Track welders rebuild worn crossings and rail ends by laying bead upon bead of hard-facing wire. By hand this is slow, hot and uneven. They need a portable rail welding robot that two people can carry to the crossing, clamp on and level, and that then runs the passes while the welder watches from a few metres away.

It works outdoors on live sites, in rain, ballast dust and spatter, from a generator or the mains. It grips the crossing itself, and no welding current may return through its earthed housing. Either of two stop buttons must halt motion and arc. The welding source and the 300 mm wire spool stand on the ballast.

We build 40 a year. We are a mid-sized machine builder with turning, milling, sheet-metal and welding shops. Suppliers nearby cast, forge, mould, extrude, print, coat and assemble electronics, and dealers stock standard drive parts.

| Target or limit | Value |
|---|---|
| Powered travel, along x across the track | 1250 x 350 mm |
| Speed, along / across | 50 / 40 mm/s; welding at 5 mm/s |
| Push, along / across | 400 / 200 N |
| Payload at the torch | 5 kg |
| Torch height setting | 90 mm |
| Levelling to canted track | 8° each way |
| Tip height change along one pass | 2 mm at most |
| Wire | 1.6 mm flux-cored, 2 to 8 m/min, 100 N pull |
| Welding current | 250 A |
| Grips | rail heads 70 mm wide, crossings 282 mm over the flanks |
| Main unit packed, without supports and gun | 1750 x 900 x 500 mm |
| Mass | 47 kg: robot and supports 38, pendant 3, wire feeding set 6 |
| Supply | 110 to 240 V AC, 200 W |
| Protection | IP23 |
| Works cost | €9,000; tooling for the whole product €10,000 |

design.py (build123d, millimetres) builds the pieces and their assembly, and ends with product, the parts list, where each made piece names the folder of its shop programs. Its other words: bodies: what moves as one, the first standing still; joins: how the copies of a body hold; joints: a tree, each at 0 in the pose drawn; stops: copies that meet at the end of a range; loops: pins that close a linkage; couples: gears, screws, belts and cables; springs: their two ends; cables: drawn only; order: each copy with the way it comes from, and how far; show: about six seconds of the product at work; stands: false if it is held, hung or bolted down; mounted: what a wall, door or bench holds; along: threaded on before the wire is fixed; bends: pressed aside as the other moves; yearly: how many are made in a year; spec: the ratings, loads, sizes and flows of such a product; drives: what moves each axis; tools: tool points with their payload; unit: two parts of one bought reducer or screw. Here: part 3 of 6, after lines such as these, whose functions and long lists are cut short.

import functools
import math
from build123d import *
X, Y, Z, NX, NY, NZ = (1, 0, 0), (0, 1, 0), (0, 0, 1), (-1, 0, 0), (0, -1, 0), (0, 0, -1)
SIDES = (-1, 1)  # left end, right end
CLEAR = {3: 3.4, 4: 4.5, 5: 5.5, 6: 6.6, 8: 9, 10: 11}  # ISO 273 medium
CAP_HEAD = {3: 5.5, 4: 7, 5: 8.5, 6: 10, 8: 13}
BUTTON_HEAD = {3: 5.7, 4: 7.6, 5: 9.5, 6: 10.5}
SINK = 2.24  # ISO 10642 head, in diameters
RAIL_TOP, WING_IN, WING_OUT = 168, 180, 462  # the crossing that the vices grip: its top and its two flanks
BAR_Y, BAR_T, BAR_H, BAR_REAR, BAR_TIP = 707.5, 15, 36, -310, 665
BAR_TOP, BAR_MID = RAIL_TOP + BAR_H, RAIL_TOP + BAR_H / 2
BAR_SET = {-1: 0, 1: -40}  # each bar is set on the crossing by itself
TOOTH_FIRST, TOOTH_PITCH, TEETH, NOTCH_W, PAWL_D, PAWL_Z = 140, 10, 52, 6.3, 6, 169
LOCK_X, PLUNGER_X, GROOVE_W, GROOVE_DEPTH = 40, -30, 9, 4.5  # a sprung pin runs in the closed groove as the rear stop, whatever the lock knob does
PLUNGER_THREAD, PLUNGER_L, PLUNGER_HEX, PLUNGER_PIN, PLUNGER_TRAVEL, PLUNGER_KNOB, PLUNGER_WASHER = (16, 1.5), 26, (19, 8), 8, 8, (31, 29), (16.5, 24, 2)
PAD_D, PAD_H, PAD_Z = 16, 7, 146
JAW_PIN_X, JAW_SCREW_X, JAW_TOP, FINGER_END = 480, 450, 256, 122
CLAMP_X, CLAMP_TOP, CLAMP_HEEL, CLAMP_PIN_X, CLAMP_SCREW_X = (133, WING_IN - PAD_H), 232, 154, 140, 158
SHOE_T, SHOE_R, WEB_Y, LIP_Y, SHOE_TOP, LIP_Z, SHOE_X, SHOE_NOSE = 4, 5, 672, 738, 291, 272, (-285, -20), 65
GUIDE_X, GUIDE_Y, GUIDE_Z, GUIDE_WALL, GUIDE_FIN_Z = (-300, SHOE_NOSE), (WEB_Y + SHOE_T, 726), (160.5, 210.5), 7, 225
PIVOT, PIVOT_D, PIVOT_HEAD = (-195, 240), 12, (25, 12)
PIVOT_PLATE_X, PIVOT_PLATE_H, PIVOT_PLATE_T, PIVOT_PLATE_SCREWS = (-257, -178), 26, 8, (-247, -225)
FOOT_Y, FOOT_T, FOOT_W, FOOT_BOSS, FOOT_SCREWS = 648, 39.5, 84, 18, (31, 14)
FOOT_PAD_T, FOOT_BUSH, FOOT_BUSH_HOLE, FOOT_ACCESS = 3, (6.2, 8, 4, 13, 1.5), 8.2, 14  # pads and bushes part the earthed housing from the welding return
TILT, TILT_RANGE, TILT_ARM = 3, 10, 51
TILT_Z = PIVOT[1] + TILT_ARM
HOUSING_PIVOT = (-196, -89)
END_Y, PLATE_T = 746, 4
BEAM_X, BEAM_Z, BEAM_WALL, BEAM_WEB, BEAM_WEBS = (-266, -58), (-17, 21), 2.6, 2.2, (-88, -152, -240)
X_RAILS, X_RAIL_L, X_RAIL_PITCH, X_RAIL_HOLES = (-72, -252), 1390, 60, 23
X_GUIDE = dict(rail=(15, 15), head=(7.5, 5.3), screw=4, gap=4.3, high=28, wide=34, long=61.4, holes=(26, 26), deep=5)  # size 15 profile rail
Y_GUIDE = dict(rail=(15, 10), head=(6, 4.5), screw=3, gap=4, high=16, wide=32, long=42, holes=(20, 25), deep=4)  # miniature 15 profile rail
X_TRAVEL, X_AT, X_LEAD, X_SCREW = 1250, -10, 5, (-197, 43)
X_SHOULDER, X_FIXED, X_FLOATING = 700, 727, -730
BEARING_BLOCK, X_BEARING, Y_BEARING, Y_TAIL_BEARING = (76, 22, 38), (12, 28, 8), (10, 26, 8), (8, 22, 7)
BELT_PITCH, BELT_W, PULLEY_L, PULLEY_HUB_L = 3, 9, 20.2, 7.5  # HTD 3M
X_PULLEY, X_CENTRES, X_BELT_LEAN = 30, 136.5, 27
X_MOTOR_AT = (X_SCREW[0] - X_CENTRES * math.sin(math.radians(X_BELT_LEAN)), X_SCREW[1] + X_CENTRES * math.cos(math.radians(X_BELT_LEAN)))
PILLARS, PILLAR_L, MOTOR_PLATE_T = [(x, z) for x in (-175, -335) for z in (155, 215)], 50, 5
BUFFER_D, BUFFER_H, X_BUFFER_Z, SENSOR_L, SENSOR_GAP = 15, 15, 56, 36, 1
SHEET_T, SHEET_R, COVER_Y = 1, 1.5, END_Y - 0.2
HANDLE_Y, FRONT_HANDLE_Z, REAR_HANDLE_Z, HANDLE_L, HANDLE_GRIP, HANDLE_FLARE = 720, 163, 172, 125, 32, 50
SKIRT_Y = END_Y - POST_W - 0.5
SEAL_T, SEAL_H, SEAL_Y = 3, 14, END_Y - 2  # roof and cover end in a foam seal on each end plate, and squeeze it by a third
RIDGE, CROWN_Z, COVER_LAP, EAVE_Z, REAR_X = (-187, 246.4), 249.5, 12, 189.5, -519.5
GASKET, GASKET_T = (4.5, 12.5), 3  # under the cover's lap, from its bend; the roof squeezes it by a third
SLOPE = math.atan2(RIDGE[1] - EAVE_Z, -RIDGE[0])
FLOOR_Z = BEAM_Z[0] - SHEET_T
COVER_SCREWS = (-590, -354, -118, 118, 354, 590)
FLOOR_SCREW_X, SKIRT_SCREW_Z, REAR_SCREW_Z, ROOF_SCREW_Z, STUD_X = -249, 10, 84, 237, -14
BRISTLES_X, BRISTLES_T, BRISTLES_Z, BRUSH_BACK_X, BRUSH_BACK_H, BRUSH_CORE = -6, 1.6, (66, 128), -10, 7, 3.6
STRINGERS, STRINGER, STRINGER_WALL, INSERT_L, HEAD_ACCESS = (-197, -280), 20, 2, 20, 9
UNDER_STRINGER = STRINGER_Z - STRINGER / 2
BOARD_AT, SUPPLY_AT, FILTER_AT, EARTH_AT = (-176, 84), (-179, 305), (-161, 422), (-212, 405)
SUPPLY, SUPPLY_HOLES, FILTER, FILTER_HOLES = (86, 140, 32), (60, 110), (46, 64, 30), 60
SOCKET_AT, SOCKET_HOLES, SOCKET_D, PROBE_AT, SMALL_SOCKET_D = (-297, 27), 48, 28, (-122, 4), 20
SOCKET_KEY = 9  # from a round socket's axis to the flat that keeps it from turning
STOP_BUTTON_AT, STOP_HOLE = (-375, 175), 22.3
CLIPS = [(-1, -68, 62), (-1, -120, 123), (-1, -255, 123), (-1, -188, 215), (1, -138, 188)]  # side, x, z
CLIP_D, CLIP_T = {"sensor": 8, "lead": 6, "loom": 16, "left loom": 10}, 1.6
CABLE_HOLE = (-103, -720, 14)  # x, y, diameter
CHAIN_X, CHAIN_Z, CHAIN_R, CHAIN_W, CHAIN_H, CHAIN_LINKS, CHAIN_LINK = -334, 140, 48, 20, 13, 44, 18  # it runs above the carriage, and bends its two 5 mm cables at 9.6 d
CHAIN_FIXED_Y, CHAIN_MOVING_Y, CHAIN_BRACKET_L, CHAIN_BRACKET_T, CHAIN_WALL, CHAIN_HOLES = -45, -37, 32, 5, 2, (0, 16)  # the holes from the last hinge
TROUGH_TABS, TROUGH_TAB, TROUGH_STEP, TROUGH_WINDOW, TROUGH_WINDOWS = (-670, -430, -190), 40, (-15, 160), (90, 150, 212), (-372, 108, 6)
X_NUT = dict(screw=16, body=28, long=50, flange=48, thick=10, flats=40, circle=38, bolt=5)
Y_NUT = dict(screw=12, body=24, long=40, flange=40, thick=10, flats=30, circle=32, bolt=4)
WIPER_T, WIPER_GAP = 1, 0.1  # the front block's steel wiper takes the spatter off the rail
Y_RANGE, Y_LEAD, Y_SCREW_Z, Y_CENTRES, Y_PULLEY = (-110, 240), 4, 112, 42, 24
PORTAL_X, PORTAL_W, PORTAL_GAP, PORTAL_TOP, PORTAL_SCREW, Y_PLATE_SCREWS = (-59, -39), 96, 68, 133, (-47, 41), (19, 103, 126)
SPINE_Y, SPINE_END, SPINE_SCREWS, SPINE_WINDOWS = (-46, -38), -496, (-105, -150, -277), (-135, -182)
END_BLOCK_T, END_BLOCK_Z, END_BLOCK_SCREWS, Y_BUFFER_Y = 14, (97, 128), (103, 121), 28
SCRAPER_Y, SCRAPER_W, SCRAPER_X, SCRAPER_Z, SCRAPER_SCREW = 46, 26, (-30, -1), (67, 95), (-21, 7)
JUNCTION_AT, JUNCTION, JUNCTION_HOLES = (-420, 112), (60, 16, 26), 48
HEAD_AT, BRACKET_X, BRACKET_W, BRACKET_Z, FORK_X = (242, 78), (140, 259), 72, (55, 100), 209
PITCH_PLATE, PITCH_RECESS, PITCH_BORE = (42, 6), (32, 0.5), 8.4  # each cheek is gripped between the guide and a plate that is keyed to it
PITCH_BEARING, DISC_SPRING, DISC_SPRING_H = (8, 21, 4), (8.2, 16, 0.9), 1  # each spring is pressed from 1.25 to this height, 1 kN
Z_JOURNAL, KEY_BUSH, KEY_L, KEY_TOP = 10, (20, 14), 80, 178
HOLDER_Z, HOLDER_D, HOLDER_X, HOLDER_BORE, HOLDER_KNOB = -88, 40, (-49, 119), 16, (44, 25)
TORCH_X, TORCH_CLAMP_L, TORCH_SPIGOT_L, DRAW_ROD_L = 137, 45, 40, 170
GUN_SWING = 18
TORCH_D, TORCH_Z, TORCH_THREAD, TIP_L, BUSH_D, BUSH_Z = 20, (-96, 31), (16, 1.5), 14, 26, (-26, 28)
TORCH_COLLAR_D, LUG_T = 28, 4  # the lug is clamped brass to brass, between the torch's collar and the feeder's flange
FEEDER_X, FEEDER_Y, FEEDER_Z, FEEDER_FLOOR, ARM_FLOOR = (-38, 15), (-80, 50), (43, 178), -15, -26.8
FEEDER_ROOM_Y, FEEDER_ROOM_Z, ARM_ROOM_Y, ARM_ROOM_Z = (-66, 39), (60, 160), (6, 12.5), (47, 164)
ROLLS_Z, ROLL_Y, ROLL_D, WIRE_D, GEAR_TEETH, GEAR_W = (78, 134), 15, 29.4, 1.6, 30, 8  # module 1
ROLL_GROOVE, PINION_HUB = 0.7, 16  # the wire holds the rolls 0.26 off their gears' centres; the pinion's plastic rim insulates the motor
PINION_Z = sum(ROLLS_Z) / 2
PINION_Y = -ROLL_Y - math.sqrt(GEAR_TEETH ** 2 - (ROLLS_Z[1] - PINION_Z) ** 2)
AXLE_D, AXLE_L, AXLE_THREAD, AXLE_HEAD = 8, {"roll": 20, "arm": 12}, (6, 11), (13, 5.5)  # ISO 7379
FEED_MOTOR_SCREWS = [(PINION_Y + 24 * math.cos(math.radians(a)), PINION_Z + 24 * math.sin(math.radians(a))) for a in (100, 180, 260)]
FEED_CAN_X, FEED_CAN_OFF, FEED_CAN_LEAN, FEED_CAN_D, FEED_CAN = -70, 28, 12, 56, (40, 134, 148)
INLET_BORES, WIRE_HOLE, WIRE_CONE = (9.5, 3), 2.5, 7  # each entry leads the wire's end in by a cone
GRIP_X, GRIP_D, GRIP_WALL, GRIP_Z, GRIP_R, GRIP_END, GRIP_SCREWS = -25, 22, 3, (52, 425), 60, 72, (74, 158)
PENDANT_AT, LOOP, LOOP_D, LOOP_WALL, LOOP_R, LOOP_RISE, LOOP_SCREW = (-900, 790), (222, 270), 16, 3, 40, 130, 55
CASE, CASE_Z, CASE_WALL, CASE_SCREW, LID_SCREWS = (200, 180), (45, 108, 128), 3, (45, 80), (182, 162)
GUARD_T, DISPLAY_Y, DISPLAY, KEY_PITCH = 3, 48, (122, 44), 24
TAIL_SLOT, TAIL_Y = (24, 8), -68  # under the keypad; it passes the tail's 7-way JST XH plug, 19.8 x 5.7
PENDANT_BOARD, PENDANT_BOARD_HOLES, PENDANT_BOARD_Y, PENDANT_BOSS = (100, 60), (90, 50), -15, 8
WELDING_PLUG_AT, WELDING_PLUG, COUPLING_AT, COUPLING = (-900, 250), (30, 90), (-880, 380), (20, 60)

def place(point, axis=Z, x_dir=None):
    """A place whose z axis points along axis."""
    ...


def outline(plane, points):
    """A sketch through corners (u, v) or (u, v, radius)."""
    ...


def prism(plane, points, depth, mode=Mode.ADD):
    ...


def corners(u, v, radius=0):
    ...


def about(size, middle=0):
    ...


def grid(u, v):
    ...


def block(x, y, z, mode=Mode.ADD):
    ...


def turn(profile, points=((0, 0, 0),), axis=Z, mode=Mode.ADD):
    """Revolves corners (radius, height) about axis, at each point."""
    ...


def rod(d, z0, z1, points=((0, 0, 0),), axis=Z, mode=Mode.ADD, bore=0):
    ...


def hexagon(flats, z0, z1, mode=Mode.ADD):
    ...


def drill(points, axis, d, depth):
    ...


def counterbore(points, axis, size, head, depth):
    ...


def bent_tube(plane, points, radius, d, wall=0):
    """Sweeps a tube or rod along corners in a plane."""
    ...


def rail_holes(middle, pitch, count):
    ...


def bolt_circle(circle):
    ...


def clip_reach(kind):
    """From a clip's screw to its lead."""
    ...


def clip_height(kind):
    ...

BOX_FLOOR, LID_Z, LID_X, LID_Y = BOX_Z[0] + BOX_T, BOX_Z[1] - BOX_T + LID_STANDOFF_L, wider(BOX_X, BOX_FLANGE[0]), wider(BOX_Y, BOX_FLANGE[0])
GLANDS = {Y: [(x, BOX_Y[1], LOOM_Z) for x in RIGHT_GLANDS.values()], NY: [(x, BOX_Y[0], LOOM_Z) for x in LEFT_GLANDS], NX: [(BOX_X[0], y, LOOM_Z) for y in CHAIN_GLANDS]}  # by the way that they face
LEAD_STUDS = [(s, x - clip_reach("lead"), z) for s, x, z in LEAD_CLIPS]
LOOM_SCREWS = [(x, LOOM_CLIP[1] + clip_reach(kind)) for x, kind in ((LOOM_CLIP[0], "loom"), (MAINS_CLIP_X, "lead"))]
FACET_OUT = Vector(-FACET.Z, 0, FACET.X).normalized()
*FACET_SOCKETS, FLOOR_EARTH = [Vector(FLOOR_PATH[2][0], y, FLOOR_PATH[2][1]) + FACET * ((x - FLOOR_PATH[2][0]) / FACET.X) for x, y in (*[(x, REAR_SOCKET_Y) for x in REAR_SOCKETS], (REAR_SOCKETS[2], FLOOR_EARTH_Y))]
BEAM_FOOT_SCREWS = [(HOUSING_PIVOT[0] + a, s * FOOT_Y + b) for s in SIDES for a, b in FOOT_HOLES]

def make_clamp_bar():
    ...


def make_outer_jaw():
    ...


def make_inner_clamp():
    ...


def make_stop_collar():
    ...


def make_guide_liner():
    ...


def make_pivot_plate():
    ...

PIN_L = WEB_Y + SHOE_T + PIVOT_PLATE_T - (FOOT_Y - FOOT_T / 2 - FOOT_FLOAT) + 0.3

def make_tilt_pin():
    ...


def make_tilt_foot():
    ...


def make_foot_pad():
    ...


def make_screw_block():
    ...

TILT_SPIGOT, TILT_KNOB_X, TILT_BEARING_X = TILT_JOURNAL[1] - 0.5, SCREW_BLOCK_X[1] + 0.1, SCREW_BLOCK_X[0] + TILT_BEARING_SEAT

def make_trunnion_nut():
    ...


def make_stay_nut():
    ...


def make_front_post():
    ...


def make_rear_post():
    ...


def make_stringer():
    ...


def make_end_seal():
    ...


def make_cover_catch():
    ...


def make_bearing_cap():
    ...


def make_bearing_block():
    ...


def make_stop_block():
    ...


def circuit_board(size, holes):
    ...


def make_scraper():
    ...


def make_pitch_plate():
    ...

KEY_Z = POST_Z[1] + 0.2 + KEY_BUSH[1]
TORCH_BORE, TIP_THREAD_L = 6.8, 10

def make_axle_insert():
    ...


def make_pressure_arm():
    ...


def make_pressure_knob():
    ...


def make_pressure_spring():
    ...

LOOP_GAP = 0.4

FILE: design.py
def make_guard_loop():
    a, b = LOOP[0] / 2, LOOP[1] / 2
    with BuildPart() as loop:
        bent_tube(Plane.XY, [(LOOP_GAP / 2, -b), (a, -b), (a, b), (-a, b), (-a, -b), (-LOOP_GAP / 2, -b)], LOOP_R, LOOP_D, LOOP_WALL)
        drill([(s * a - LOOP_D / 2, k * LOOP_SCREW, 0) for s in SIDES for k in SIDES], X, CLEAR[5], LOOP_D)
    return loop.part


def make_guard_plate():
    out, leg, top = LOOP_SCREW + 10, LOOP_SCREW - 10, LOOP_RISE + LOOP_D - 1
    half = [(out, 1, 3), (out, top, 3), (leg, top, 3), (leg - 8, CASE_Z[1] - 4, 8)]
    under = [(leg - 8, CASE_Z[0], 8), (leg, 1, 3)]
    with BuildPart() as plate:
        prism(Plane.YZ.offset(-GUARD_T / 2), [*under, *half, *[(-y, z, r) for y, z, r in (*half[::-1], *under[::-1])]], GUARD_T)
        drill([(-GUARD_T / 2, s * y, z) for s in SIDES for y, z in ((LOOP_SCREW, LOOP_D / 2), (LOOP_SCREW, LOOP_D / 2 + LOOP_RISE), CASE_SCREW)], X, CLEAR[5], GUARD_T)
    return plate.part


def make_pendant_board():
    return circuit_board(PENDANT_BOARD, PENDANT_BOARD_HOLES)


# ================================================================ bought: fasteners
def hexagon_socket(flats, top, depth):
    hexagon(flats, top - depth, top, Mode.SUBTRACT)


def shank(size, length, top=0):
    return [(0, top - length), (0.38 * size, top - length), (size / 2, top - length + 0.12 * size)]


@functools.cache
def make_cap_screw(size, length):  # ISO 4762
    r = CAP_HEAD[size] / 2
    with BuildPart() as screw:
        turn([*shank(size, length), (size / 2, 0), (r, 0), (r, 0.9 * size), (0.9 * r, size), (0, size)])
        hexagon_socket(0.75 * size, size, 0.55 * size)
    return screw.part


@functools.cache
def make_button_screw(size, length):  # ISO 7380
    r, high = BUTTON_HEAD[size] / 2, 0.55 * size
    with BuildPart() as screw:
        with BuildSketch(Plane.XZ):
            with BuildLine():
                Polyline((0.4 * r, high), (0, high), *shank(size, length), (size / 2, 0), (r, 0), (r, 0.15 * high))
                RadiusArc((r, 0.15 * high), (0.4 * r, high), -1.2 * r)
            make_face()
        revolve(axis=Axis.Z)
        hexagon_socket(0.6 * size, high, 0.33 * size)
    return screw.part


@functools.cache
def make_sunk_screw(size, length):  # ISO 10642
    r = SINK * size / 2
    with BuildPart() as screw:
        turn([*shank(size, length), (size / 2, size / 2 - r), (r, 0), (0, 0)])
        hexagon_socket(0.6 * size, 0, 0.44 * size)
    return screw.part


@functools.cache
def make_set_screw(size, length):  # ISO 4026
    with BuildPart() as screw:
        turn([*shank(size, length), (size / 2, 0), (0, 0)])
        hexagon_socket(size / 2, 0, 0.45 * size)
    return screw.part


def make_shoulder_screw(long):  # ISO 7379
    (thread, under), (head, high), r = AXLE_THREAD, AXLE_HEAD, AXLE_D / 2
    with BuildPart() as screw:
        turn([*shank(thread, under), (thread / 2, 0), (r, 0), (r, long), (head / 2, long), (head / 2, long + high - 0.5), (head / 2 - 0.5, long + high), (0, long + high)])
        hexagon_socket(r, long + high, 0.6 * high)
    return screw.part


NUTS = {4: (7, 3.2), 5: (8, 4.7), 8: (13, 4), 12: (15, 2.8), 16: (19, 2.8), 20: (24, 3)}  # across flats, height


@functools.cache
def make_nut(size, insert=0, form=None):
    flats, high = form or NUTS[size]
    with BuildPart() as nut:
        hexagon(flats, 0, high)
        turn([(size / 2, 0), (flats / 2, 0), (0.6 * flats, 0.06 * flats), (0.6 * flats, high - 0.06 * flats), (flats / 2, high), (size / 2, high)], mode=Mode.INTERSECT)
        if insert:
            turn([(size / 2, high), (0.47 * flats, high), (0.4 * flats, high + insert), (size / 2, high + insert)])
    return nut.part


@functools.cache
def make_ring(bore, outside, thick):
    """A washer, shim or dowel."""
    with BuildPart() as ring:
        rod(outside, 0, thick, bore=bore)
    return ring.part


def make_dowel(d, length):  # ISO 8734
    with BuildPart() as dowel:
        turn([(0, 0), (0.45 * d, 0), (d / 2, 0.2 * d), (d / 2, length), (0, length)])
    return dowel.part


SPRING_PIN_D = 3  # nominal diameter: that of the drilled hole
SPRING_PIN_L = 12  # length
SPRING_PIN_WALL = 0.6  # wall thickness
SPRING_PIN_CHAMFER = 0.6  # length of the tapered ends
SPRING_PIN_SLOT = 0.36  # slot width, fitted


def make_spring_pin_pin():
    with BuildPart() as pin:
        with Locations((0, 0, -SPRING_PIN_L / 2)):
            Cylinder(SPRING_PIN_D / 2, SPRING_PIN_L)
            chamfer(pin.edges().filter_by(GeomType.CIRCLE), SPRING_PIN_CHAMFER, 0.5 * SPRING_PIN_WALL)
            Cylinder(SPRING_PIN_D / 2 - SPRING_PIN_WALL, SPRING_PIN_L, mode=Mode.SUBTRACT)
        with Locations((0, -SPRING_PIN_D / 2, -SPRING_PIN_L / 2)):
            Box(SPRING_PIN_SLOT, SPRING_PIN_D, SPRING_PIN_L, mode=Mode.SUBTRACT)
    return pin.part


def make_disc_spring():  # DIN 2093, as pressed
    bore, outside, thick = DISC_SPRING
    with BuildPart() as disc:
        turn([(outside / 2, 0), (outside / 2, thick), (bore / 2, DISC_SPRING_H), (bore / 2, DISC_SPRING_H - thick)])
    return disc.part


def make_foot_bush():
    bore, d, long, collar, thick = FOOT_BUSH
    with BuildPart() as bush:
        turn([(bore / 2, -long), (d / 2, -long), (d / 2, 0), (collar / 2, 0), (collar / 2, thick), (bore / 2, thick)])
    return bush.part


def make_cover_gasket():
    with BuildPart() as gasket:
        with Locations(Location((RIDGE[0], 0, CROWN_Z), (0, math.degrees(SLOPE), 0))):
            block(GASKET, about(2 * (END_Y - SEAL_T)), (-SHEET_T, -SHEET_T - GASKET_T))
    return gasket.part


def make_threaded_rod(size, length):
    with BuildPart() as part:
        rod(size, -length, 0)
    return part.part


def make_clinch_nut():
    with BuildPart() as nut:
        turn([(2, -0.9), (2.7, -0.9), (2.7, 0), (3.95, 0), (3.95, 2), (2, 2)])
    return nut.part


def make_pillar(size, flats, length):
    with BuildPart() as pillar:
        hexagon(flats, 0, length)
        drill([(0, 0, 0)], Z, size, 3 * size)
        drill([(0, 0, length)], NZ, size, 3 * size)
    return pillar.part


def make_grommet():
    r = CABLE_HOLE[2] / 2
    with BuildPart() as grommet:
        turn([(4, 1.5), (r + 1, 1.5), (r + 1.5, 0), (r, 0), (r, -BEAM_WALL), (r + 0.6, -BEAM_WALL), (r - 1, -BEAM_WALL - 2), (4, -BEAM_WALL - 2)])
    return grommet.part


def make_tube_plug():  # its ribs are drawn as one cylinder
    r, bore = GRIP_D / 2, GRIP_D / 2 - GRIP_WALL + 0.04  # pressed in
    with BuildPart() as plug:
        turn([(0, 3), (r - 1.5, 3), (r, 1.5), (r, 0), (bore, 0), (bore, -11), (bore - 1, -12), (bore - 2, -12), (bore - 2, 0), (0, 0)])
    return plug.part


def make_tube_insert():  # its ribs are drawn as one block
    inside = STRINGER - 2 * STRINGER_WALL
    with BuildPart() as insert:
        block(about(inside), about(inside), (-INSERT_L, 0))
        drill([(0, 0, 0)], NZ, 5, INSERT_L)
    return insert.part


def make_circlip(groove, outside, thick):  # DIN 471
    with BuildPart() as clip:
        rod(outside, 0, thick, bore=groove)
        block(about(0.28 * groove), (-outside, 0), (0, thick), Mode.SUBTRACT)
    return clip.part


@functools.cache
def make_cable_clip(kind, screw=5):
    reach, height = clip_reach(kind), clip_height(kind)
    with BuildPart() as clip:
        block((-reach, 6), about(12), (0, CLIP_T))
        rod(2 * height - 0.2, -6, 6, [(-reach, 0, height)], Y)
        drill([(-reach, -6, height)], Y, CLIP_D[kind], 12)
        drill([(0, 0, 0)], Z, screw + 0.3, CLIP_T)
    return clip.part


# ================================================================ bought: handles and knobs
HANDLE_STUD = 20

def make_carrying_handle():
    grip, flare = HANDLE_GRIP / 2, HANDLE_FLARE / 2
    with BuildPart() as handle:
        revolve(outline(Plane.XZ, [(0, 0), (flare, 0, 1), (flare, 8, 3), (grip, 15, 8), (grip, HANDLE_L - 17, 12), (flare, HANDLE_L - 7, 3), (flare, HANDLE_L, 2),
                                   (grip + 2, HANDLE_L, 3), (grip - 4, HANDLE_L - 14, 8), (grip - 4, 30), (0, 30)]), Axis.Z)
        rod(10, -HANDLE_STUD, 0)
    return handle.part


KNOB_CAP = (24, 2)


def make_star_knob(d, size, stud):
    high, hub = 0.64 * d, 0.36 * d
    with BuildPart() as knob:
        with BuildSketch(Plane.XY.offset(high / 2)) as star:
            Circle(d / 2)
            with PolarLocations(0.56 * d, 7):
                Circle(0.15 * d, mode=Mode.SUBTRACT)
            fillet(star.vertices(), 0.06 * d)
        extrude(amount=high / 2)
        turn([(0, 0), (0.2 * d, high / 2), (0.51 * d, 0.62 * high), (0.51 * d, 0.86 * high), (0.33 * d, high), (0, high)], mode=Mode.INTERSECT)
        turn([*shank(size, stud), (size / 2, 0), (hub / 2, 0), (hub / 2 + 1, 0.6 * high), (0, 0.6 * high)])
    return knob.part


def make_knob_cap():
    d, high = KNOB_CAP
    with BuildPart() as cap:
        turn([(0, 0), (d / 2, 0), (d / 2 - 1.5, high), (0, high)])
    return cap.part


JAW_LEVER = dict(long=78, hub=22, seat=7, hub_high=31, high=37, button=(12, 6))


def make_clamping_lever(form, stud):
    long, hub, collar, hub_high, top, (button, proud) = form.values()
    with BuildPart() as lever:
        for x, z, wide, high in ((0, 0.7 * hub_high, 14, 11), (0.3 * long, 0.8 * hub_high, 13, 11), (0.65 * long, top - 7, 15, 11), (long, top - 4.5, 15, 9)):
            with BuildSketch(Plane.YZ.offset(x)):
                with Locations((0, z)):
                    Ellipse(wide / 2, high / 2)
        loft()
        turn([*shank(8, stud), (4, 0), (7, 0), (7, collar), (hub / 2, collar), (hub / 2 - 1.3, hub_high - 1.5), (hub / 2 - 3, hub_high), (0, hub_high)])
        turn([(0, hub_high), (button / 2, hub_high), (button / 2, hub_high + proud - 1), (button / 2 - 1, hub_high + proud), (0, hub_high + proud)])
    return lever.part


KEY_THREAD_L, KEY_SET_SCREW_Z = 18, 7


def make_height_key():
    top = KEY_TOP - KEY_Z
    with BuildPart() as key:
        turn([(4, 0), (7, 0), (7, top - 20), (10, top - 14), (10, top - 2), (8, top), (0, top), (0, KEY_THREAD_L), (4, KEY_THREAD_L)])
        prism(Plane.XY.offset(top - 11), corners(about(KEY_L), about(16), 7), 9)
        drill([(7, 0, KEY_SET_SCREW_Z)], NX, 4, 7)
    return key.part


def make_plunger_body():
    (size, pitch), (flats, high) = PLUNGER_THREAD, PLUNGER_HEX
    with BuildPart() as body:
        turn([(0, -PLUNGER_L), (size / 2 - 0.6 * pitch, -PLUNGER_L), (size / 2, 0.6 * pitch - PLUNGER_L), (size / 2, 0), (0, 0)])
        hexagon(flats, 0, high)
        drill([(0, 0, high)], NZ, PLUNGER_PIN + 0.06, PLUNGER_L + high)
    return body.part


def make_plunger_pin():
    (d, high), r, tip, low = PLUNGER_KNOB, PLUNGER_PIN / 2, -PLUNGER_L - PLUNGER_TRAVEL, PLUNGER_HEX[1] + 0.3
    with BuildPart() as pin:
        revolve(outline(Plane.XZ, [(0, tip), (r - 0.6, tip), (r, tip + 0.6), (r, low), (0.3 * d, low), (0.3 * d, low + 0.4 * high, 6), (d / 2, low + 0.6 * high, 3), (d / 2, low + 0.85 * high, 3),
                                   (0.2 * d, low + high, 10), (0, low + high)]), Axis.Z)
    return pin.part


def make_gripper_pad():
    with BuildPart() as pad:
        turn([*shank(6, 10), (3, 0), (PAD_D / 2, 0), (PAD_D / 2, PAD_H - 1), (PAD_D / 2 - 1, PAD_H), (0, PAD_H)])
    return pad.part


# ================================================================ bought: guides and drives
def make_profile_rail(guide, length, holes):
    (wide, high), (head, sink) = guide["rail"], guide["head"]
    waist = [(wide / 2, 0), (wide / 2, high - 6.5), (wide / 2 - 1.5, high - 5), (wide / 2 - 1.5, high - 3.5), (wide / 2, high - 2), (wide / 2, high)]
    with BuildPart() as rail:
        prism(Plane.YZ.offset(length[0]), [*waist, *[(-y, z) for y, z in waist[::-1]]], length[1] - length[0])
        hole = guide["screw"] / 2 + 0.25
        turn([(0, 0), (hole, 0), (hole, high - sink), (head / 2, high - sink), (head / 2, high), (0, high)], [(x, 0, 0) for x in holes], mode=Mode.SUBTRACT)
    return rail.part


def round_the_rail(guide, long, play):
    """A block's section, with play round its rail."""
    wide, high = guide["rail"]
    track = [(wide / 2 + play, 0), (wide / 2 + play, high - 6.5), (wide / 2 - 1.5 + play, high - 5), (wide / 2 - 1.5 + play, high - 3.5), (wide / 2 + play, high - 2), (wide / 2 + play, high + play)]
    block(about(long), about(guide["wide"]), (guide["gap"], guide["high"]))
    prism(Plane.YZ.offset(-long / 2), [*track, *[(-y, z) for y, z in track[::-1]]], long, Mode.SUBTRACT)


def make_rail_block(guide):
    with BuildPart() as part:
        round_the_rail(guide, guide["long"], 0.03)
        drill([(a, b, guide["high"]) for a, b in grid(*guide["holes"])], NZ, guide["screw"], guide["deep"])
    return part.part


def make_rail_wiper():
    with BuildPart() as wiper:
        round_the_rail(Y_GUIDE, WIPER_T, WIPER_GAP)
    return wiper.part


FLAT, LOCK_NUT_L, SET_SCREW_AT = 0.5, 8, PULLEY_HUB_L / 2
X_LOCK_Y, X_CLIP_Y = X_FIXED + 2 * X_BEARING[2], X_FLOATING - X_BEARING[2]
Y_SHOULDER, Y_TAIL, Y_PULLEY_X = PORTAL_X[1] - 2 * Y_BEARING[2], SPINE_END + END_BLOCK_T, PORTAL_X[1] + LOCK_NUT_L + 0.5
Y_CLIP_X = Y_TAIL - Y_TAIL_BEARING[2]


def shaft_flat(d, start):
    block(about(d), (d / 2 - FLAT, d), (start + 0.5, start + PULLEY_HUB_L), Mode.SUBTRACT)


def make_x_ball_screw():
    r, journal, groove, end = X_NUT["screw"] / 2, X_BEARING[0] / 2, 5.75, X_LOCK_Y + LOCK_NUT_L + 2
    with BuildPart() as screw:
        turn([(0, X_CLIP_Y - 4), (journal, X_CLIP_Y - 4), (journal, X_CLIP_Y - 1.1), (groove, X_CLIP_Y - 1.1), (groove, X_CLIP_Y), (journal, X_CLIP_Y), (journal, X_FLOATING), (r, X_FLOATING),
              (r, X_SHOULDER), (journal, X_SHOULDER), (journal, end - 1), (journal - 1, end), (0, end)])
        shaft_flat(X_BEARING[0], X_SHOULDER)
    return screw.part


def make_y_ball_screw():
    r, journal, tail, groove, step = Y_NUT["screw"] / 2, Y_BEARING[0] / 2, Y_TAIL_BEARING[0] / 2, 3.8, Y_PULLEY_X
    with BuildPart() as screw:
        turn([(0, Y_CLIP_X - 3), (tail, Y_CLIP_X - 3), (tail, Y_CLIP_X - 0.9), (groove, Y_CLIP_X - 0.9), (groove, Y_CLIP_X), (tail, Y_CLIP_X), (tail, Y_TAIL), (r, Y_TAIL),
              (r, Y_SHOULDER), (journal, Y_SHOULDER), (journal, step), (4, step), (4, step + PULLEY_L - 1), (0, step + PULLEY_L - 1)])
        shaft_flat(8, step)
    return screw.part


def make_ball_nut(nut):
    with BuildPart() as part:
        rod(nut["flange"], 0, nut["thick"])
        block(about(nut["flange"]), about(nut["flats"]), (0, nut["thick"]), Mode.INTERSECT)
        rod(nut["body"] - 0.02, nut["thick"] - nut["long"], 0)
        drill([(0, 0, nut["thick"])], NZ, nut["screw"], nut["long"])
        drill([(a, b, 0) for a, b in bolt_circle(nut["circle"])], Z, CLEAR[nut["bolt"]], nut["thick"])
    return part.part


def race(bearing):  # a bearing is drawn as its two rings, without the balls
    return bearing[0] + 0.32 * (bearing[1] - bearing[0])


def make_inner_ring(bearing):
    return make_ring(bearing[0], race(bearing), bearing[2])


def make_outer_ring(bearing):
    return make_ring(race(bearing) + 0.6, bearing[1], bearing[2])


def make_bearing_nut(bearing):
    r, nose = bearing[0] / 2, race(bearing) / 2 - 0.1
    with BuildPart() as nut:
        turn([(r, 0), (nose, 0), (nose, 1), (r + 4, 1), (r + 4, LOCK_NUT_L), (r, LOCK_NUT_L)])
        with Locations((0, 0, LOCK_NUT_L)):
            with PolarLocations(r + 4, 4):
                Box(3, 3, 2 * (LOCK_NUT_L - 1), mode=Mode.SUBTRACT)
    return nut.part


def make_gear_motor(motor):
    r, gear, can, encoder = motor["d"] / 2, motor["gear"], motor["gear"] + motor["can"], motor["gear"] + motor["can"] + motor["encoder"]
    with BuildPart() as part:
        turn([(4.05, 2.5), (motor["boss"] / 2, 2.5), (motor["boss"] / 2, 0), (r, 0), (r, -gear), (r - 0.5, -gear), (r - 0.5, -can), (r - 3, -can), (r - 3, -encoder), (0, -encoder), (0, -12), (4.05, -12)])
        drill([(a, b, 0) for a, b in bolt_circle(motor["circle"])], NZ, motor["screw"], 8)
    return part.part


def make_motor_shaft(motor, pulley_at):
    with BuildPart() as shaft:
        turn([(0, -12), (4, -12), (4, motor["shaft"] - 0.5), (3.5, motor["shaft"]), (0, motor["shaft"])])
        shaft_flat(8, pulley_at)
    return shaft.part


BELT_LAND, BELT_BACK, BELT_TOOTH_R, BELT_TOOTH_DEPTH, PULLEY_RIM = 0.38, 0.8, 0.85, 0.65, 1.2


def pitch_radius(teeth):
    return teeth * BELT_PITCH / (2 * math.pi)


def pulley_hub(teeth):
    return round(1.4 * pitch_radius(teeth))


def make_pulley(teeth, bore):
    r = pitch_radius(teeth)
    with BuildPart() as pulley:
        with BuildSketch(Plane.XY.offset(PULLEY_HUB_L)):
            Circle(r - BELT_LAND)
            with PolarLocations(r - BELT_TOOTH_DEPTH, teeth):
                Circle(BELT_TOOTH_R + 0.08, mode=Mode.SUBTRACT)
        extrude(amount=PULLEY_L - PULLEY_HUB_L)
        rod(2 * r + 3.3, 0, PULLEY_RIM, [(0, 0, PULLEY_HUB_L), (0, 0, PULLEY_L - PULLEY_RIM)])
        rod(pulley_hub(teeth), 0, PULLEY_HUB_L)
        drill([(0, 0, 0)], Z, bore, PULLEY_L)
        drill([(0, 0, SET_SCREW_AT)], Y, 4, r)
    return pulley.part


def make_belt(teeth, centres):
    r, count = pitch_radius(teeth), round(teeth + 2 * centres / BELT_PITCH)
    quarter, inside = teeth * BELT_PITCH / 4, r - BELT_TOOTH_DEPTH

    def tooth(s):
        side, s = (1, s) if s <= count * BELT_PITCH / 2 else (-1, count * BELT_PITCH - s)
        run = min(max(s - quarter, 0), centres)
        return run - inside * math.cos((s - run) / r), side * inside * math.sin((s - run) / r)

    with BuildPart() as belt:
        with BuildSketch(Plane.XY.offset((PULLEY_HUB_L + PULLEY_L - BELT_W) / 2)):
            with Locations((centres / 2, 0)):
                SlotCenterToCenter(centres, 2 * (r + BELT_BACK))
                SlotCenterToCenter(centres, 2 * (r - BELT_LAND), mode=Mode.SUBTRACT)
            with Locations(*[tooth(k * BELT_PITCH) for k in range(count)]):
                Circle(BELT_TOOTH_R)
        extrude(amount=BELT_W)
    return belt.part


BUFFER_STUD = 10


def make_buffer(high):
    with BuildPart() as buffer:
        turn([*shank(4, BUFFER_STUD), (2, 0), (BUFFER_D / 2, 0), (BUFFER_D / 2, high - 1), (BUFFER_D / 2 - 1, high), (0, high)])
    return buffer.part


CHAIN_MID, CHAIN_BAR = CHAIN_Z + CHAIN_R, 1.5
CHAIN_LOOP = round((CHAIN_FIXED_Y + CHAIN_MOVING_Y + X_AT - CHAIN_LINKS * CHAIN_LINK + math.pi * CHAIN_R) / 2)


def make_drag_chain():  # its links are drawn as one piece
    outer, lane = CHAIN_R + CHAIN_H / 2, about(CHAIN_W, CHAIN_X)
    with BuildPart() as chain:
        for wide, high, mode in ((CHAIN_W, CHAIN_H, Mode.ADD), (CHAIN_W - 2 * CHAIN_WALL, CHAIN_H - 2 * CHAIN_BAR, Mode.SUBTRACT)):
            with BuildSketch(Plane.YZ.offset(CHAIN_X - wide / 2)):
                with Locations((CHAIN_LOOP / 2, CHAIN_MID)):
                    SlotCenterToCenter(-CHAIN_LOOP, 2 * CHAIN_R + high)
                    SlotCenterToCenter(-CHAIN_LOOP, 2 * CHAIN_R - high, mode=Mode.SUBTRACT)
            extrude(amount=wide, mode=mode)
        block(lane, (CHAIN_FIXED_Y, outer), (CHAIN_MID - outer, CHAIN_MID), Mode.SUBTRACT)
        block(lane, (CHAIN_MOVING_Y + X_AT, outer), (CHAIN_MID, CHAIN_MID + outer), Mode.SUBTRACT)
        with Locations(*[(CHAIN_X, y, CHAIN_MID) for y in range(CHAIN_LOOP + CHAIN_LINK // 2, CHAIN_FIXED_Y - CHAIN_LINK, CHAIN_LINK)]):
            Box(CHAIN_W - 2 * CHAIN_WALL, CHAIN_LINK - 7, 2 * outer, mode=Mode.SUBTRACT)
    return chain.part


CHAIN_BRACKET_HOLES = about(CHAIN_HOLES[1])


def make_chain_bracket():  # the cables are tied to its web
    with BuildPart() as bracket:
        block((-CHAIN_W / 2 - CHAIN_WALL, CHAIN_W / 2 + CHAIN_BRACKET_T), about(CHAIN_BRACKET_L), (CHAIN_WALL - CHAIN_H / 2, CHAIN_H / 2 + CHAIN_WALL))
        block(about(CHAIN_W), about(CHAIN_BRACKET_L), about(CHAIN_H), Mode.SUBTRACT)
        drill([(CHAIN_W / 2, y, 0) for y in CHAIN_BRACKET_HOLES], X, 4, CHAIN_BRACKET_T)
    return bracket.part


PARTED = about(2 * SCRAPER_Y + SCRAPER_W + 2, X_AT)  # the bristles that the arm pushes aside are left out


def brush_root(mode):
    """The bristles are folded round a wire, and crimped in the back."""
    block(about(BRISTLES_T, BRISTLES_X), about(2 * SKIRT_Y), (BRISTLES_Z[0], BRISTLES_Z[1] + BRUSH_BACK_H / 2), mode)
    rod(BRUSH_CORE, -SKIRT_Y, SKIRT_Y, [(BRISTLES_X, 0, BRISTLES_Z[1] + BRUSH_BACK_H / 2)], Y, mode)


def make_brush_back():
    with BuildPart() as back:
        block((BRUSH_BACK_X, -SHEET_T), about(2 * SKIRT_Y), (BRISTLES_Z[1], BRISTLES_Z[1] + BRUSH_BACK_H))
        brush_root(Mode.SUBTRACT)
    return back.part


def make_upper_brush():
    with BuildPart() as bristles:
        brush_root(Mode.ADD)
        block(about(BRISTLES_T, BRISTLES_X), PARTED, BRISTLES_Z, Mode.SUBTRACT)
    return bristles.part


# ================================================================ bought: electrics
def make_limit_switch():
    return make_ring(0, 8, SENSOR_L)


TERMINAL_STEP, TERMINAL_Z = 17, 12


def make_power_supply():  # its base leads its heat into the box
    wide, long, high = SUPPLY
    with BuildPart() as supply:
        block(about(wide), about(long), (0, high))
        for s in SIDES:
            block(about(wide - 4), (s * (long / 2 - TERMINAL_STEP), s * long / 2), (TERMINAL_Z + 6, high), Mode.SUBTRACT)
        drill([(a, b, 0) for a, b in grid(*SUPPLY_HOLES)], Z, 4, 4.5)
    return supply.part


FILTER_EAR = 1


def make_mains_filter():
    with BuildPart() as part:
        prism(Plane.XY, corners(about(FILTER[0]), about(FILTER[1]), 3), FILTER[2])
        prism(Plane.XY, corners(about(FILTER_HOLES + 12), about(14), 5), FILTER_EAR)
        drill([(x, 0, 0) for x in about(FILTER_HOLES)], Z, CLEAR[4], FILTER_EAR)
    return part.part


TAG_T, TAG_L = 0.8, 18


def make_earth_tag():
    with BuildPart() as tag:
        prism(Plane.XY, corners(about(8), (-4, TAG_L), 3), TAG_T)
        rod(4.5, 8, TAG_L, [(0, 0, 2.5)], Y)
        drill([(0, 0, 0)], Z, 4.3, TAG_T)
    return tag.part


def make_junction_box():
    long, thick, high = JUNCTION
    with BuildPart() as box:
        prism(Plane.XY, corners(about(long), about(high), 3), thick)
        drill([(x, 0, 0) for x in about(JUNCTION_HOLES)], Z, CLEAR[4], thick)
    return box.part


SHROUD, STOP_NECK, CONTACTS = (52, 36, 2), 14, (30, 38, 40)


def make_stop_shroud():
    d, high, floor = SHROUD
    with BuildPart() as shroud:
        turn([(STOP_HOLE / 2, 0), (d / 2 - 3, 0), (d / 2, high - 2), (d / 2 - 1, high), (d / 2 - 3, high), (d / 2 - 6, floor), (STOP_HOLE / 2, floor)])
    return shroud.part


def make_stop_button():
    floor = SHROUD[2]
    with BuildPart() as button:
        revolve(outline(Plane.XZ, [(0, -STOP_NECK), (11, -STOP_NECK), (11, floor), (14.5, floor), (14.5, 13), (11, 13), (11, 24), (19, 26, 1), (19, 38, 4), (0, 42)]), Axis.Z)
    return button.part


def make_stop_contacts():
    with BuildPart() as contacts:
        prism(Plane.XY, corners(about(CONTACTS[0]), about(CONTACTS[1]), 3), CONTACTS[2])
        drill([(0, 0, 0)], Z, 22, STOP_NECK)
    return contacts.part


SOCKET_FLANGE, SOCKET_TOP, SOCKET_BORE, SOCKET_IN, PLUG_NOSE = 3, 20, 26, 22, 12
ROUND_SOCKET_TOP, ROUND_SOCKET_BORE, ROUND_SOCKET_IN, ELBOW = 14, 16, 16, (20, 34)


def make_pendant_socket():
    with BuildPart() as socket:
        prism(Plane.XY, corners(about(SOCKET_HOLES + 10), about(SOCKET_HOLES + 10), 5), SOCKET_FLANGE)
        rod(SOCKET_D + 10, 0, SOCKET_TOP)
        rod(SOCKET_D, -SOCKET_IN, 0)
        block(about(24), (0, 27), (0, SOCKET_TOP - 6))
        rod(9, -18, 18, [(0, 24, SOCKET_TOP - 5)], X)  # hinge of the cap
        drill([(0, 0, SOCKET_TOP)], NZ, SOCKET_BORE, PLUG_NOSE + 1)
        drill([(a, b, 0) for a, b in grid(SOCKET_HOLES, SOCKET_HOLES)], Z, CLEAR[4], SOCKET_FLANGE)
    return socket.part


def make_round_socket(hinge=False):
    with BuildPart() as socket:
        r = SMALL_SOCKET_D / 2
        turn([(0, -ROUND_SOCKET_IN), (r, -ROUND_SOCKET_IN), (r, 0), (r + 5, 0), (r + 5, SOCKET_FLANGE), (r + 2, SOCKET_FLANGE), (r + 2, ROUND_SOCKET_TOP), (0, ROUND_SOCKET_TOP)])
        block((SOCKET_KEY, r), about(SMALL_SOCKET_D), (-ROUND_SOCKET_IN, 0), Mode.SUBTRACT)
        if hinge:
            block(about(44), (-12, 26), (0, ROUND_SOCKET_TOP - 4))
            rod(11, -23, 23, [(0, 23, ROUND_SOCKET_TOP - 3)], X)
        drill([(0, 0, ROUND_SOCKET_TOP)], NZ, ROUND_SOCKET_BORE, PLUG_NOSE + 1)
    return socket.part


def make_socket_cap(bore):
    r = bore / 2
    with BuildPart() as cap:
        turn([(0, -PLUG_NOSE), (r, -PLUG_NOSE), (r, 0), (r + 6, 0), (r + 6, 7), (r + 4, 9), (0, 9)])
    return cap.part


def make_elbow_plug(bore):
    r, (rise, tail) = bore / 2, ELBOW
    with BuildPart() as plug:
        turn([(0, -PLUG_NOSE), (r, -PLUG_NOSE), (r, 0), (r + 5, 0), (r + 5, 10), (r + 1, 10), (r + 1, rise + 8), (r - 1, rise + 10), (0, rise + 10)])
        turn([(0, 0), (7.5, 0), (7.5, tail - 10), (5.5, tail), (0, tail)], [(0, 0, rise)], NY)
    return plug.part


# ================================================================ bought: wire drive
ROLL_BACK, ROLL_FACE, GEAR_FACE = FEEDER_FLOOR + 0.1, FEEDER_FLOOR + AXLE_L["roll"] - 0.1, FEEDER_FLOOR + GEAR_W


def spur_gear():
    """Module 1, 20 degrees, with 0.04 of backlash a side; a tooth points along x."""
    pitch, base = GEAR_TEETH / 2, GEAR_TEETH / 2 * math.cos(math.radians(20))

    def flank(r, side, k):
        roll, at_pitch = math.acos(min(base / r, 1)), math.radians(20)
        angle = 2 * math.pi * k / GEAR_TEETH + side * ((math.pi / 4 - 0.04) / pitch + math.tan(at_pitch) - at_pitch - math.tan(roll) + roll)
        return r * math.cos(angle), r * math.sin(angle)

    with BuildSketch(Plane.XY.offset(ROLL_BACK)) as teeth:
        with BuildLine():
            for k in range(GEAR_TEETH):
                Polyline(flank(base, 1, k - 1), flank(pitch - 1.25, 1, k - 1), flank(pitch - 1.25, -1, k), flank(base, -1, k))
                ThreePointArc(*[flank(r, -1, k) for r in (base, pitch, pitch + 1)])
                Line(flank(pitch + 1, -1, k), flank(pitch + 1, 1, k))
                ThreePointArc(*[flank(r, 1, k) for r in (pitch + 1, pitch, base)])
        make_face()
    extrude(teeth.sketch, GEAR_FACE - ROLL_BACK)


def make_feed_roll():
    r = ROLL_D / 2
    with BuildPart() as roll:
        spur_gear()
        turn([(0, GEAR_FACE), (r - 2, GEAR_FACE), (r - 2, GEAR_FACE + 1), (r, GEAR_FACE + 1), (r, -ROLL_GROOVE), (r - ROLL_GROOVE, 0), (r, ROLL_GROOVE), (r, ROLL_FACE), (0, ROLL_FACE)])
        drill([(0, 0, ROLL_FACE)], NZ, 8.05, ROLL_FACE - ROLL_BACK)
    return roll.part


FEED_SHAFT, FEED_SHAFT_FLAT, FEED_CASE = 10, 4, (70, 34)


def make_feed_pinion():
    with BuildPart() as pinion:
        spur_gear()
        drill([(0, 0, ROLL_BACK)], Z, PINION_HUB, GEAR_W)
    return pinion.part


def make_pinion_hub():  # its knurl is left out
    with BuildPart() as hub:
        rod(PINION_HUB, ROLL_BACK, GEAR_FACE, bore=FEED_SHAFT)
        block((FEED_SHAFT_FLAT, FEED_SHAFT / 2 + 1), about(FEED_SHAFT), (ROLL_BACK, GEAR_FACE))
    return hub.part


def make_feed_shaft():
    with BuildPart() as shaft:
        turn([(0, FEEDER_X[0] - 20), (6, FEEDER_X[0] - 20), (6, ROLL_BACK), (FEED_SHAFT / 2, ROLL_BACK), (FEED_SHAFT / 2, GEAR_FACE - 0.2), (0, GEAR_FACE - 0.2)])
        block((FEED_SHAFT_FLAT, FEED_SHAFT), about(FEED_SHAFT), (ROLL_BACK, GEAR_FACE), Mode.SUBTRACT)
        drill([(0, 0, GEAR_FACE)], NZ, 4, 12)
    return shaft.part


CAN_WAY = Vector(0, math.sin(math.radians(FEED_CAN_LEAN)), math.cos(math.radians(FEED_CAN_LEAN)))
CAN_ROOT = Vector(FEED_CAN_X, PINION_Y, PINION_Z) + Vector(0, CAN_WAY.Z, -CAN_WAY.Y) * FEED_CAN_OFF


def make_feed_motor():
    (d, thick), (start, end, _), r = FEED_CASE, FEED_CAN, FEED_CAN_D / 2
    with BuildPart() as motor:
        turn([(0, 0), (d / 2, 0), (d / 2, thick - 6), (d / 2 - 6, thick), (0, thick)], [(FEEDER_X[0], PINION_Y, PINION_Z)], NX)
        turn([(0, -24), (12, -24), (15, -20), (15, start - 12), (r, start), (r, end), (0, end)], [CAN_ROOT], CAN_WAY)
        drill([(FEEDER_X[0], PINION_Y, PINION_Z)], NX, 12.1, 20)
        drill([(FEEDER_X[0], y, z) for y, z in FEED_MOTOR_SCREWS], NX, 5, 9)
    return motor.part


def make_feed_encoder():
    (_, start, end), r = FEED_CAN, FEED_CAN_D / 2 + 1
    with BuildPart() as cap:
        turn([(0, start), (r, start), (r, end - 2), (r - 2, end), (0, end)])
    return cap.part


LUG_REACH, LUG_BARREL, LUG_BARREL_Z, LUG_BOOT_L = 58, 14, TORCH_Z[1] + LUG_T / 2, 27


def make_welding_lug():
    with BuildPart() as lug:
        prism(Plane.XY.offset(TORCH_Z[1]), [(-14, -14, 13), (16, -14, 13), (30, -6), (30, 6), (16, 14, 13), (-14, 14, 13)], LUG_T)
        rod(LUG_BARREL, 22, LUG_REACH, [(0, 0, LUG_BARREL_Z)], X)
        drill([(0, 0, TORCH_Z[1])], Z, TORCH_THREAD[0] + 0.5, LUG_T)
    return lug.part


def make_contact_tip():
    with BuildPart() as tip:
        turn([(0.9, -TIP_L), (3, -TIP_L), (5, -TIP_L + 6), (5, 0), (4, 0), (4, TIP_THREAD_L), (2.5, TIP_THREAD_L), (0.9, TIP_THREAD_L - 3)])
    return tip.part


NIPPLE_Z = FEEDER_ROOM_Z[0] - 1
LINER_SPAN = (TORCH_Z[0] + TIP_THREAD_L, NIPPLE_Z - TIP_THREAD_L)


def make_wire_liner():  # it is changed from below, with only the contact tip off
    with BuildPart() as liner:
        rod(TORCH_BORE - 0.3, *LINER_SPAN, bore=2.4)
    return liner.part


def make_entry_nipple():
    with BuildPart() as nipple:
        hexagon(9, 0, 3)
        turn([(0, -TIP_THREAD_L), (4, -TIP_THREAD_L), (4, 3), (WIRE_CONE / 2, 7), (0, 7)])
        turn([(0, -TIP_THREAD_L), (1.1, -TIP_THREAD_L), (1.1, 3), (WIRE_CONE / 2 - 0.5, 7), (0, 7)], mode=Mode.SUBTRACT)
    return nipple.part


# ================================================================ bought: pendant and lead ends
LID_SCREW_SEAT, GLAND_AT, PENDANT_STOP_AT = CASE_Z[1] + 6, (55, 78), (-10, 78)
KEYS = [(a * KEY_PITCH, b * KEY_PITCH - 30) for a, b in ((0, 1), (-1, 0), (0, 0), (1, 0), (0, -1), (2.4, -1))]


def case_shell(z0, z1, inside):
    prism(Plane.XY.offset(z0), corners(about(CASE[0]), about(CASE[1]), 8), z1 - z0)
    prism(Plane.XY.offset(inside[0]), corners(about(CASE[0] - 2 * CASE_WALL), about(CASE[1] - 2 * CASE_WALL), 5), inside[1] - inside[0], Mode.SUBTRACT)
    rod(14, z0, z1, [(a, b, 0) for a, b in grid(*LID_SCREWS)])


def make_pendant_case():
    low, rim, _ = CASE_Z
    bosses = [(a, b + PENDANT_BOARD_Y, low + CASE_WALL) for a, b in grid(*PENDANT_BOARD_HOLES)]
    with BuildPart() as case:
        case_shell(low, rim, (low + CASE_WALL, rim))
        rod(8, 0, PENDANT_BOSS, bosses)
        drill(bosses, Z, 3, PENDANT_BOSS)
        drill([(a, b, rim) for a, b in grid(*LID_SCREWS)], NZ, 4, 12)
        drill([(-CASE[0] / 2, s * CASE_SCREW[0], CASE_SCREW[1]) for s in SIDES], X, CLEAR[5], CASE[0])
        drill([(GLAND_AT[0], CASE[1] / 2, GLAND_AT[1])], NY, 16.3, CASE_WALL)
        drill([(PENDANT_STOP_AT[0], CASE[1] / 2, PENDANT_STOP_AT[1])], NY, STOP_HOLE, CASE_WALL)
    return case.part


def make_pendant_lid():
    _, rim, top = CASE_Z
    with BuildPart() as lid:
        case_shell(rim, top, (rim, top - CASE_WALL))
        counterbore([(a, b, top) for a, b in grid(*LID_SCREWS)], NZ, 4, top - LID_SCREW_SEAT, top - rim)
        block(about(DISPLAY[0]), about(DISPLAY[1], DISPLAY_Y), (rim, top), Mode.SUBTRACT)
        prism(Plane.XY.offset(rim), corners(about(TAIL_SLOT[0]), about(TAIL_SLOT[1], TAIL_Y), 1.5), top - rim, Mode.SUBTRACT)
    return lid.part


def make_display():
    with BuildPart() as display:
        block(about(DISPLAY[0] - 0.4), about(DISPLAY[1] - 0.4), (-14, 0))
        prism(Plane.XY, corners(about(DISPLAY[0] + 10), about(DISPLAY[1] + 10), 3), 1.5)
    return display.part


def make_keypad():
    with BuildPart() as keypad:
        prism(Plane.XY, corners(about(150), (TAIL_Y - 12, 14), 5), 0.8)
        turn([(0, 0), (9, 0), (9, 1.2), (8, 1.8), (0, 1.8)], [(a, b, 0) for a, b in KEYS])
    return keypad.part


GLAND_SIZES = {12: dict(flats=15, dome=16.7, long=22, bore=6.5), 16: dict(flats=19, dome=21.2, long=25, bore=8)}


@functools.cache
def make_cable_gland(size):
    (flats, dome, long, bore), neck = GLAND_SIZES[size].values(), size / 2 - 0.4
    with BuildPart() as gland:
        hexagon(flats, 0, 3.5)
        turn([(0, -8), (size / 2, -8), (size / 2, 0), (neck, 0), (neck, 5.5), (dome / 2, 5.5), (dome / 2, long - 6), (neck, long), (0, long)])
        drill([(0, 0, -8)], Z, bore, long + 8)
    return gland.part


def make_welding_plug():  # EN 60974-12, 13 mm pin
    d, long = WELDING_PLUG
    with BuildPart() as plug:
        turn([(0, 0), (9, 0), (d / 2, 25), (d / 2, long - 22), (6.5, long - 22), (6.5, long - 1), (5.5, long), (0, long)])
    return plug.part


def make_conduit_coupling():
    d, long = COUPLING
    with BuildPart() as coupling:
        turn([(1.5, 0), (7, 0), (d / 2, 6), (d / 2, long - 24), (6, long - 24), (6, long - 2), (4, long), (1.5, long)])
    return coupling.part


# ================================================================ frames
TRACK = Location()
BODY = Pos(PIVOT[0], 0, PIVOT[1]) * Rot(0, -TILT, 0) * Pos(-HOUSING_PIVOT[0], 0, -HOUSING_PIVOT[1])
CARRIAGE = BODY * Pos(0, X_AT, 0)
HEAD = CARRIAGE * Pos(HEAD_AT[0], 0, HEAD_AT[1]) * Rot(0, TILT, 0)
GUN = HEAD * Pos(TORCH_X, 0, HOLDER_Z) * Rot(0, 0, GUN_SWING)
PENDANT = Pos(*PENDANT_AT, 0)
PLUG_END, CONDUIT_END = place((*WELDING_PLUG_AT, WELDING_PLUG[0] / 2), Y), place((*COUPLING_AT, COUPLING[0] / 2), NY)
X_BELT_WAY = (X_MOTOR_AT[0] - X_SCREW[0], 0, X_MOTOR_AT[1] - X_SCREW[1])
X_BELT = BODY * place((X_SCREW[0], X_SHOULDER, X_SCREW[1]), Y, X_BELT_WAY)
X_MOTOR_PULLEY = X_BELT * Pos(X_CENTRES, 0, 0) * Rot(0, 0, 180 / X_PULLEY)
X_PLATE_Y = END_Y - PILLAR_L
Y_BELT = CARRIAGE * place((Y_PULLEY_X, 0, Y_SCREW_Z), X, Z)
Y_MOTOR_PULLEY = Y_BELT * Pos(Y_CENTRES, 0, 0)
OUTSIDE_Y, PIN_END_Y, PITCH_Y = END_Y + PLATE_T, GUIDE_Y[0] + PIVOT_PLATE_T - PIN_L, BRACKET_W / 2 + PITCH_PLATE[1]
LEVER_SWING, JAW_STUD, CLAMP_STUD, LOCK_STUD, HEAD_STUD, PITCH_STUD = {-1: -30, 1: -48}, 63, 35, 25, 50, 35
CLAMP_KNOB_D, LOCK_KNOB_D, MAST_STUD, SERRATED_T, WASHER_T = 50, 32, 12, 0.5, 1.6
ROLLS = [(s * ROLL_Y, z) for s in SIDES for z in ROLLS_Z]  # two driven rolls, two pressure rolls


def end(side):
    """Turns what is drawn for the right end round to the left."""
    return Rot(0, 0, 90 * (1 - side))


def outward(side):
    return (0, side, 0)


def on_plate(side, x, z, out=PLATE_T):
    """A place on an end plate, with z outward and y up."""
    return BODY * place((x, side * (END_Y + out), z), outward(side), (-side, 0, 0))


def in_feeder(x, y, z):
    return GUN * place((x, y, z), X, Y)


def mesh_angle(driver, angle, driven):
    """Where a gear's first tooth points, if its driver's points at angle."""
    return 2 * math.degrees(math.atan2(driven[1] - driver[1], driven[0] - driver[0])) - angle + 180 + 180 / GEAR_TEETH


def roll_angle(y, z):
    driven = mesh_angle((PINION_Y, PINION_Z), 0, (-ROLL_Y, z))
    return driven if y < 0 else mesh_angle((-ROLL_Y, z), driven, (y, z))


if __name__ == "__main__":
    cap, button, sunk, grub = make_cap_screw, make_button_screw, make_sunk_screw, make_set_screw
    bar, jaw, clamp, collar, pad = make_clamp_bar(), make_outer_jaw(), make_inner_clamp(), make_stop_collar(), make_gripper_pad()
    jaw_lever, clamp_knob, knob_cap, lock_knob = make_clamping_lever(JAW_LEVER, JAW_STUD), make_star_knob(CLAMP_KNOB_D, 8, CLAMP_STUD), make_knob_cap(), make_star_knob(LOCK_KNOB_D, 8, LOCK_STUD)
    pivot_plate, tilt_pin, foot, screw_block, trunnion, stay_nut = make_pivot_plate(), make_tilt_pin(), make_tilt_foot(), make_screw_block(), make_trunnion_nut(), make_stay_nut()
    front_post, rear_post, stringer, insert, handle = make_front_post(), make_rear_post(), make_stringer(), make_tube_insert(), make_carrying_handle()
    bearing_cap, bearing_block, stop_block, buffer, switch = make_bearing_cap(), make_bearing_block(), make_stop_block(), make_buffer(BUFFER_H), make_limit_switch()
    x_rail, x_block = make_profile_rail(X_GUIDE, about(X_RAIL_L), rail_holes(0, X_RAIL_PITCH, X_RAIL_HOLES)), make_rail_block(X_GUIDE)
    y_block, scraper, pillar, end_seal = make_rail_block(Y_GUIDE), make_scraper(), make_pillar(5, 8, PILLAR_L), make_end_seal()
    clinch, clip, socket, round_socket = make_clinch_nut(), make_cable_clip, make_pendant_socket(), make_round_socket()
    shroud, stop_button, contacts = make_stop_shroud(), make_stop_button(), make_stop_contacts()
    roll, roll_axle, arm_axle, axle_insert = make_feed_roll(), make_shoulder_screw(AXLE_L["roll"]), make_shoulder_screw(AXLE_L["arm"]), make_axle_insert()
    pressure_arm, pressure_knob, spring = make_pressure_arm(), make_pressure_knob(), make_pressure_spring()

    liner, foot_pad, foot_bush, pitch_plate, disc = make_guide_liner(), make_foot_pad(), make_foot_bush(), make_pitch_plate(), make_disc_spring()
    guard_loop, guard_plate, catch = make_guard_loop(), make_guard_plate(), make_cover_catch()
    floor_screws, cover_screws = ([BODY * place((x, y, z), out) for y in COVER_SCREWS] for x, z, out in ((FLOOR_SCREW_X, FLOOR_Z, NZ), (REAR_X, REAR_SCREW_Z, NX)))
    stop_places = [on_plate(1, *STOP_BUTTON_AT), PENDANT * place((PENDANT_STOP_AT[0], CASE[1] / 2, PENDANT_STOP_AT[1]), Y, X)]
    rear_places = [BODY * place(p, FACET_OUT, Y) for p in FACET_SOCKETS]
    pulley_places = [(X_BELT, X_BEARING[0]), (X_MOTOR_PULLEY, 8), (Y_BELT, 8), (Y_MOTOR_PULLEY, 8)]
    bar_places, plunger_places = [Pos(0, s * BAR_Y, 0) for s in SIDES], [place((PLUNGER_X, s * WEB_Y, BAR_MID), outward(-s), X) for s in SIDES]
    foot_places = [BODY * Pos(HOUSING_PIVOT[0], s * FOOT_Y, HOUSING_PIVOT[1]) for s in SIDES]
    foot_screws = [BODY * Pos(x, y, BEAM_Z[0] + BEAM_WALL + FOOT_BUSH[4]) for x, y in BEAM_FOOT_SCREWS]
    earth_places = [BODY * Pos(*EARTH_AT, BOX_FLOOR), BODY * place(FLOOR_EARTH - FACET_OUT * SHEET_T, -FACET_OUT, FACET_OUT.cross(Vector(Y)))]
    gland_places = [BODY * place(p, out, X if out[1] else Y) * Rot(0, 0, 30) for out, points in GLANDS.items() for p in points]
    clip_places, lead_places = ([BODY * place((x, s * END_Y, z), outward(-s), tab) for s, x, z in screws] for screws, tab in ((CLIPS, Z), (LEAD_STUDS, NX)))
    loom_places = [BODY * place((x, X_PLATE_Y - MOTOR_PLATE_T, z), NY, Z) for x, z in LOOM_SCREWS]
    tab_places = [BODY * place((STRINGERS[1], y, UNDER_STRINGER - SHEET_T), NZ, NX) for y in TROUGH_TABS]
    chain_ends = [BODY * Pos(CHAIN_X, CHAIN_FIXED_Y + CHAIN_HOLES[1] / 2, CHAIN_Z), CARRIAGE * Pos(CHAIN_X, CHAIN_MOVING_Y + CHAIN_HOLES[1] / 2, CHAIN_MID + CHAIN_R) * Rot(0, 0, 180)]
    tilt_bearing, spring_stack = place((TILT_BEARING_X, -FOOT_Y, TILT_Z), NX), HEAD * place((0, PITCH_Y + WASHER_T, 0), Y)
    guard_x = CASE[0] / 2 + GUARD_T

    assembly = Compound(children=[
        # ---- supports
        *[Pos(BAR_SET[s], s * BAR_Y, 0) * bar for s in SIDES],  # Clamp bar
        *[p * jaw for p in bar_places],  # Outer jaw
        *[p * clamp for p in bar_places],  # Inner clamp
        *[p * place((x, -15, PAWL_Z), Y) * make_dowel(PAWL_D, 30) for x in (JAW_PIN_X, CLAMP_PIN_X) for p in bar_places],  # Pawl pin
        *[p * place((x, 0, PAD_Z), way) * pad for x, way in ((WING_OUT + PAD_H, NX), (WING_IN - PAD_H, X)) for p in bar_places],  # Gripper pad
        *[Pos(JAW_SCREW_X, s * BAR_Y, BAR_TOP + JAW_STUD) * Rot(0, 0, LEVER_SWING[s]) * jaw_lever for s in SIDES],  # Jaw lever
        *[p * Pos(CLAMP_SCREW_X, 0, BAR_TOP + CLAMP_STUD) * clamp_knob for p in bar_places],  # Clamp knob
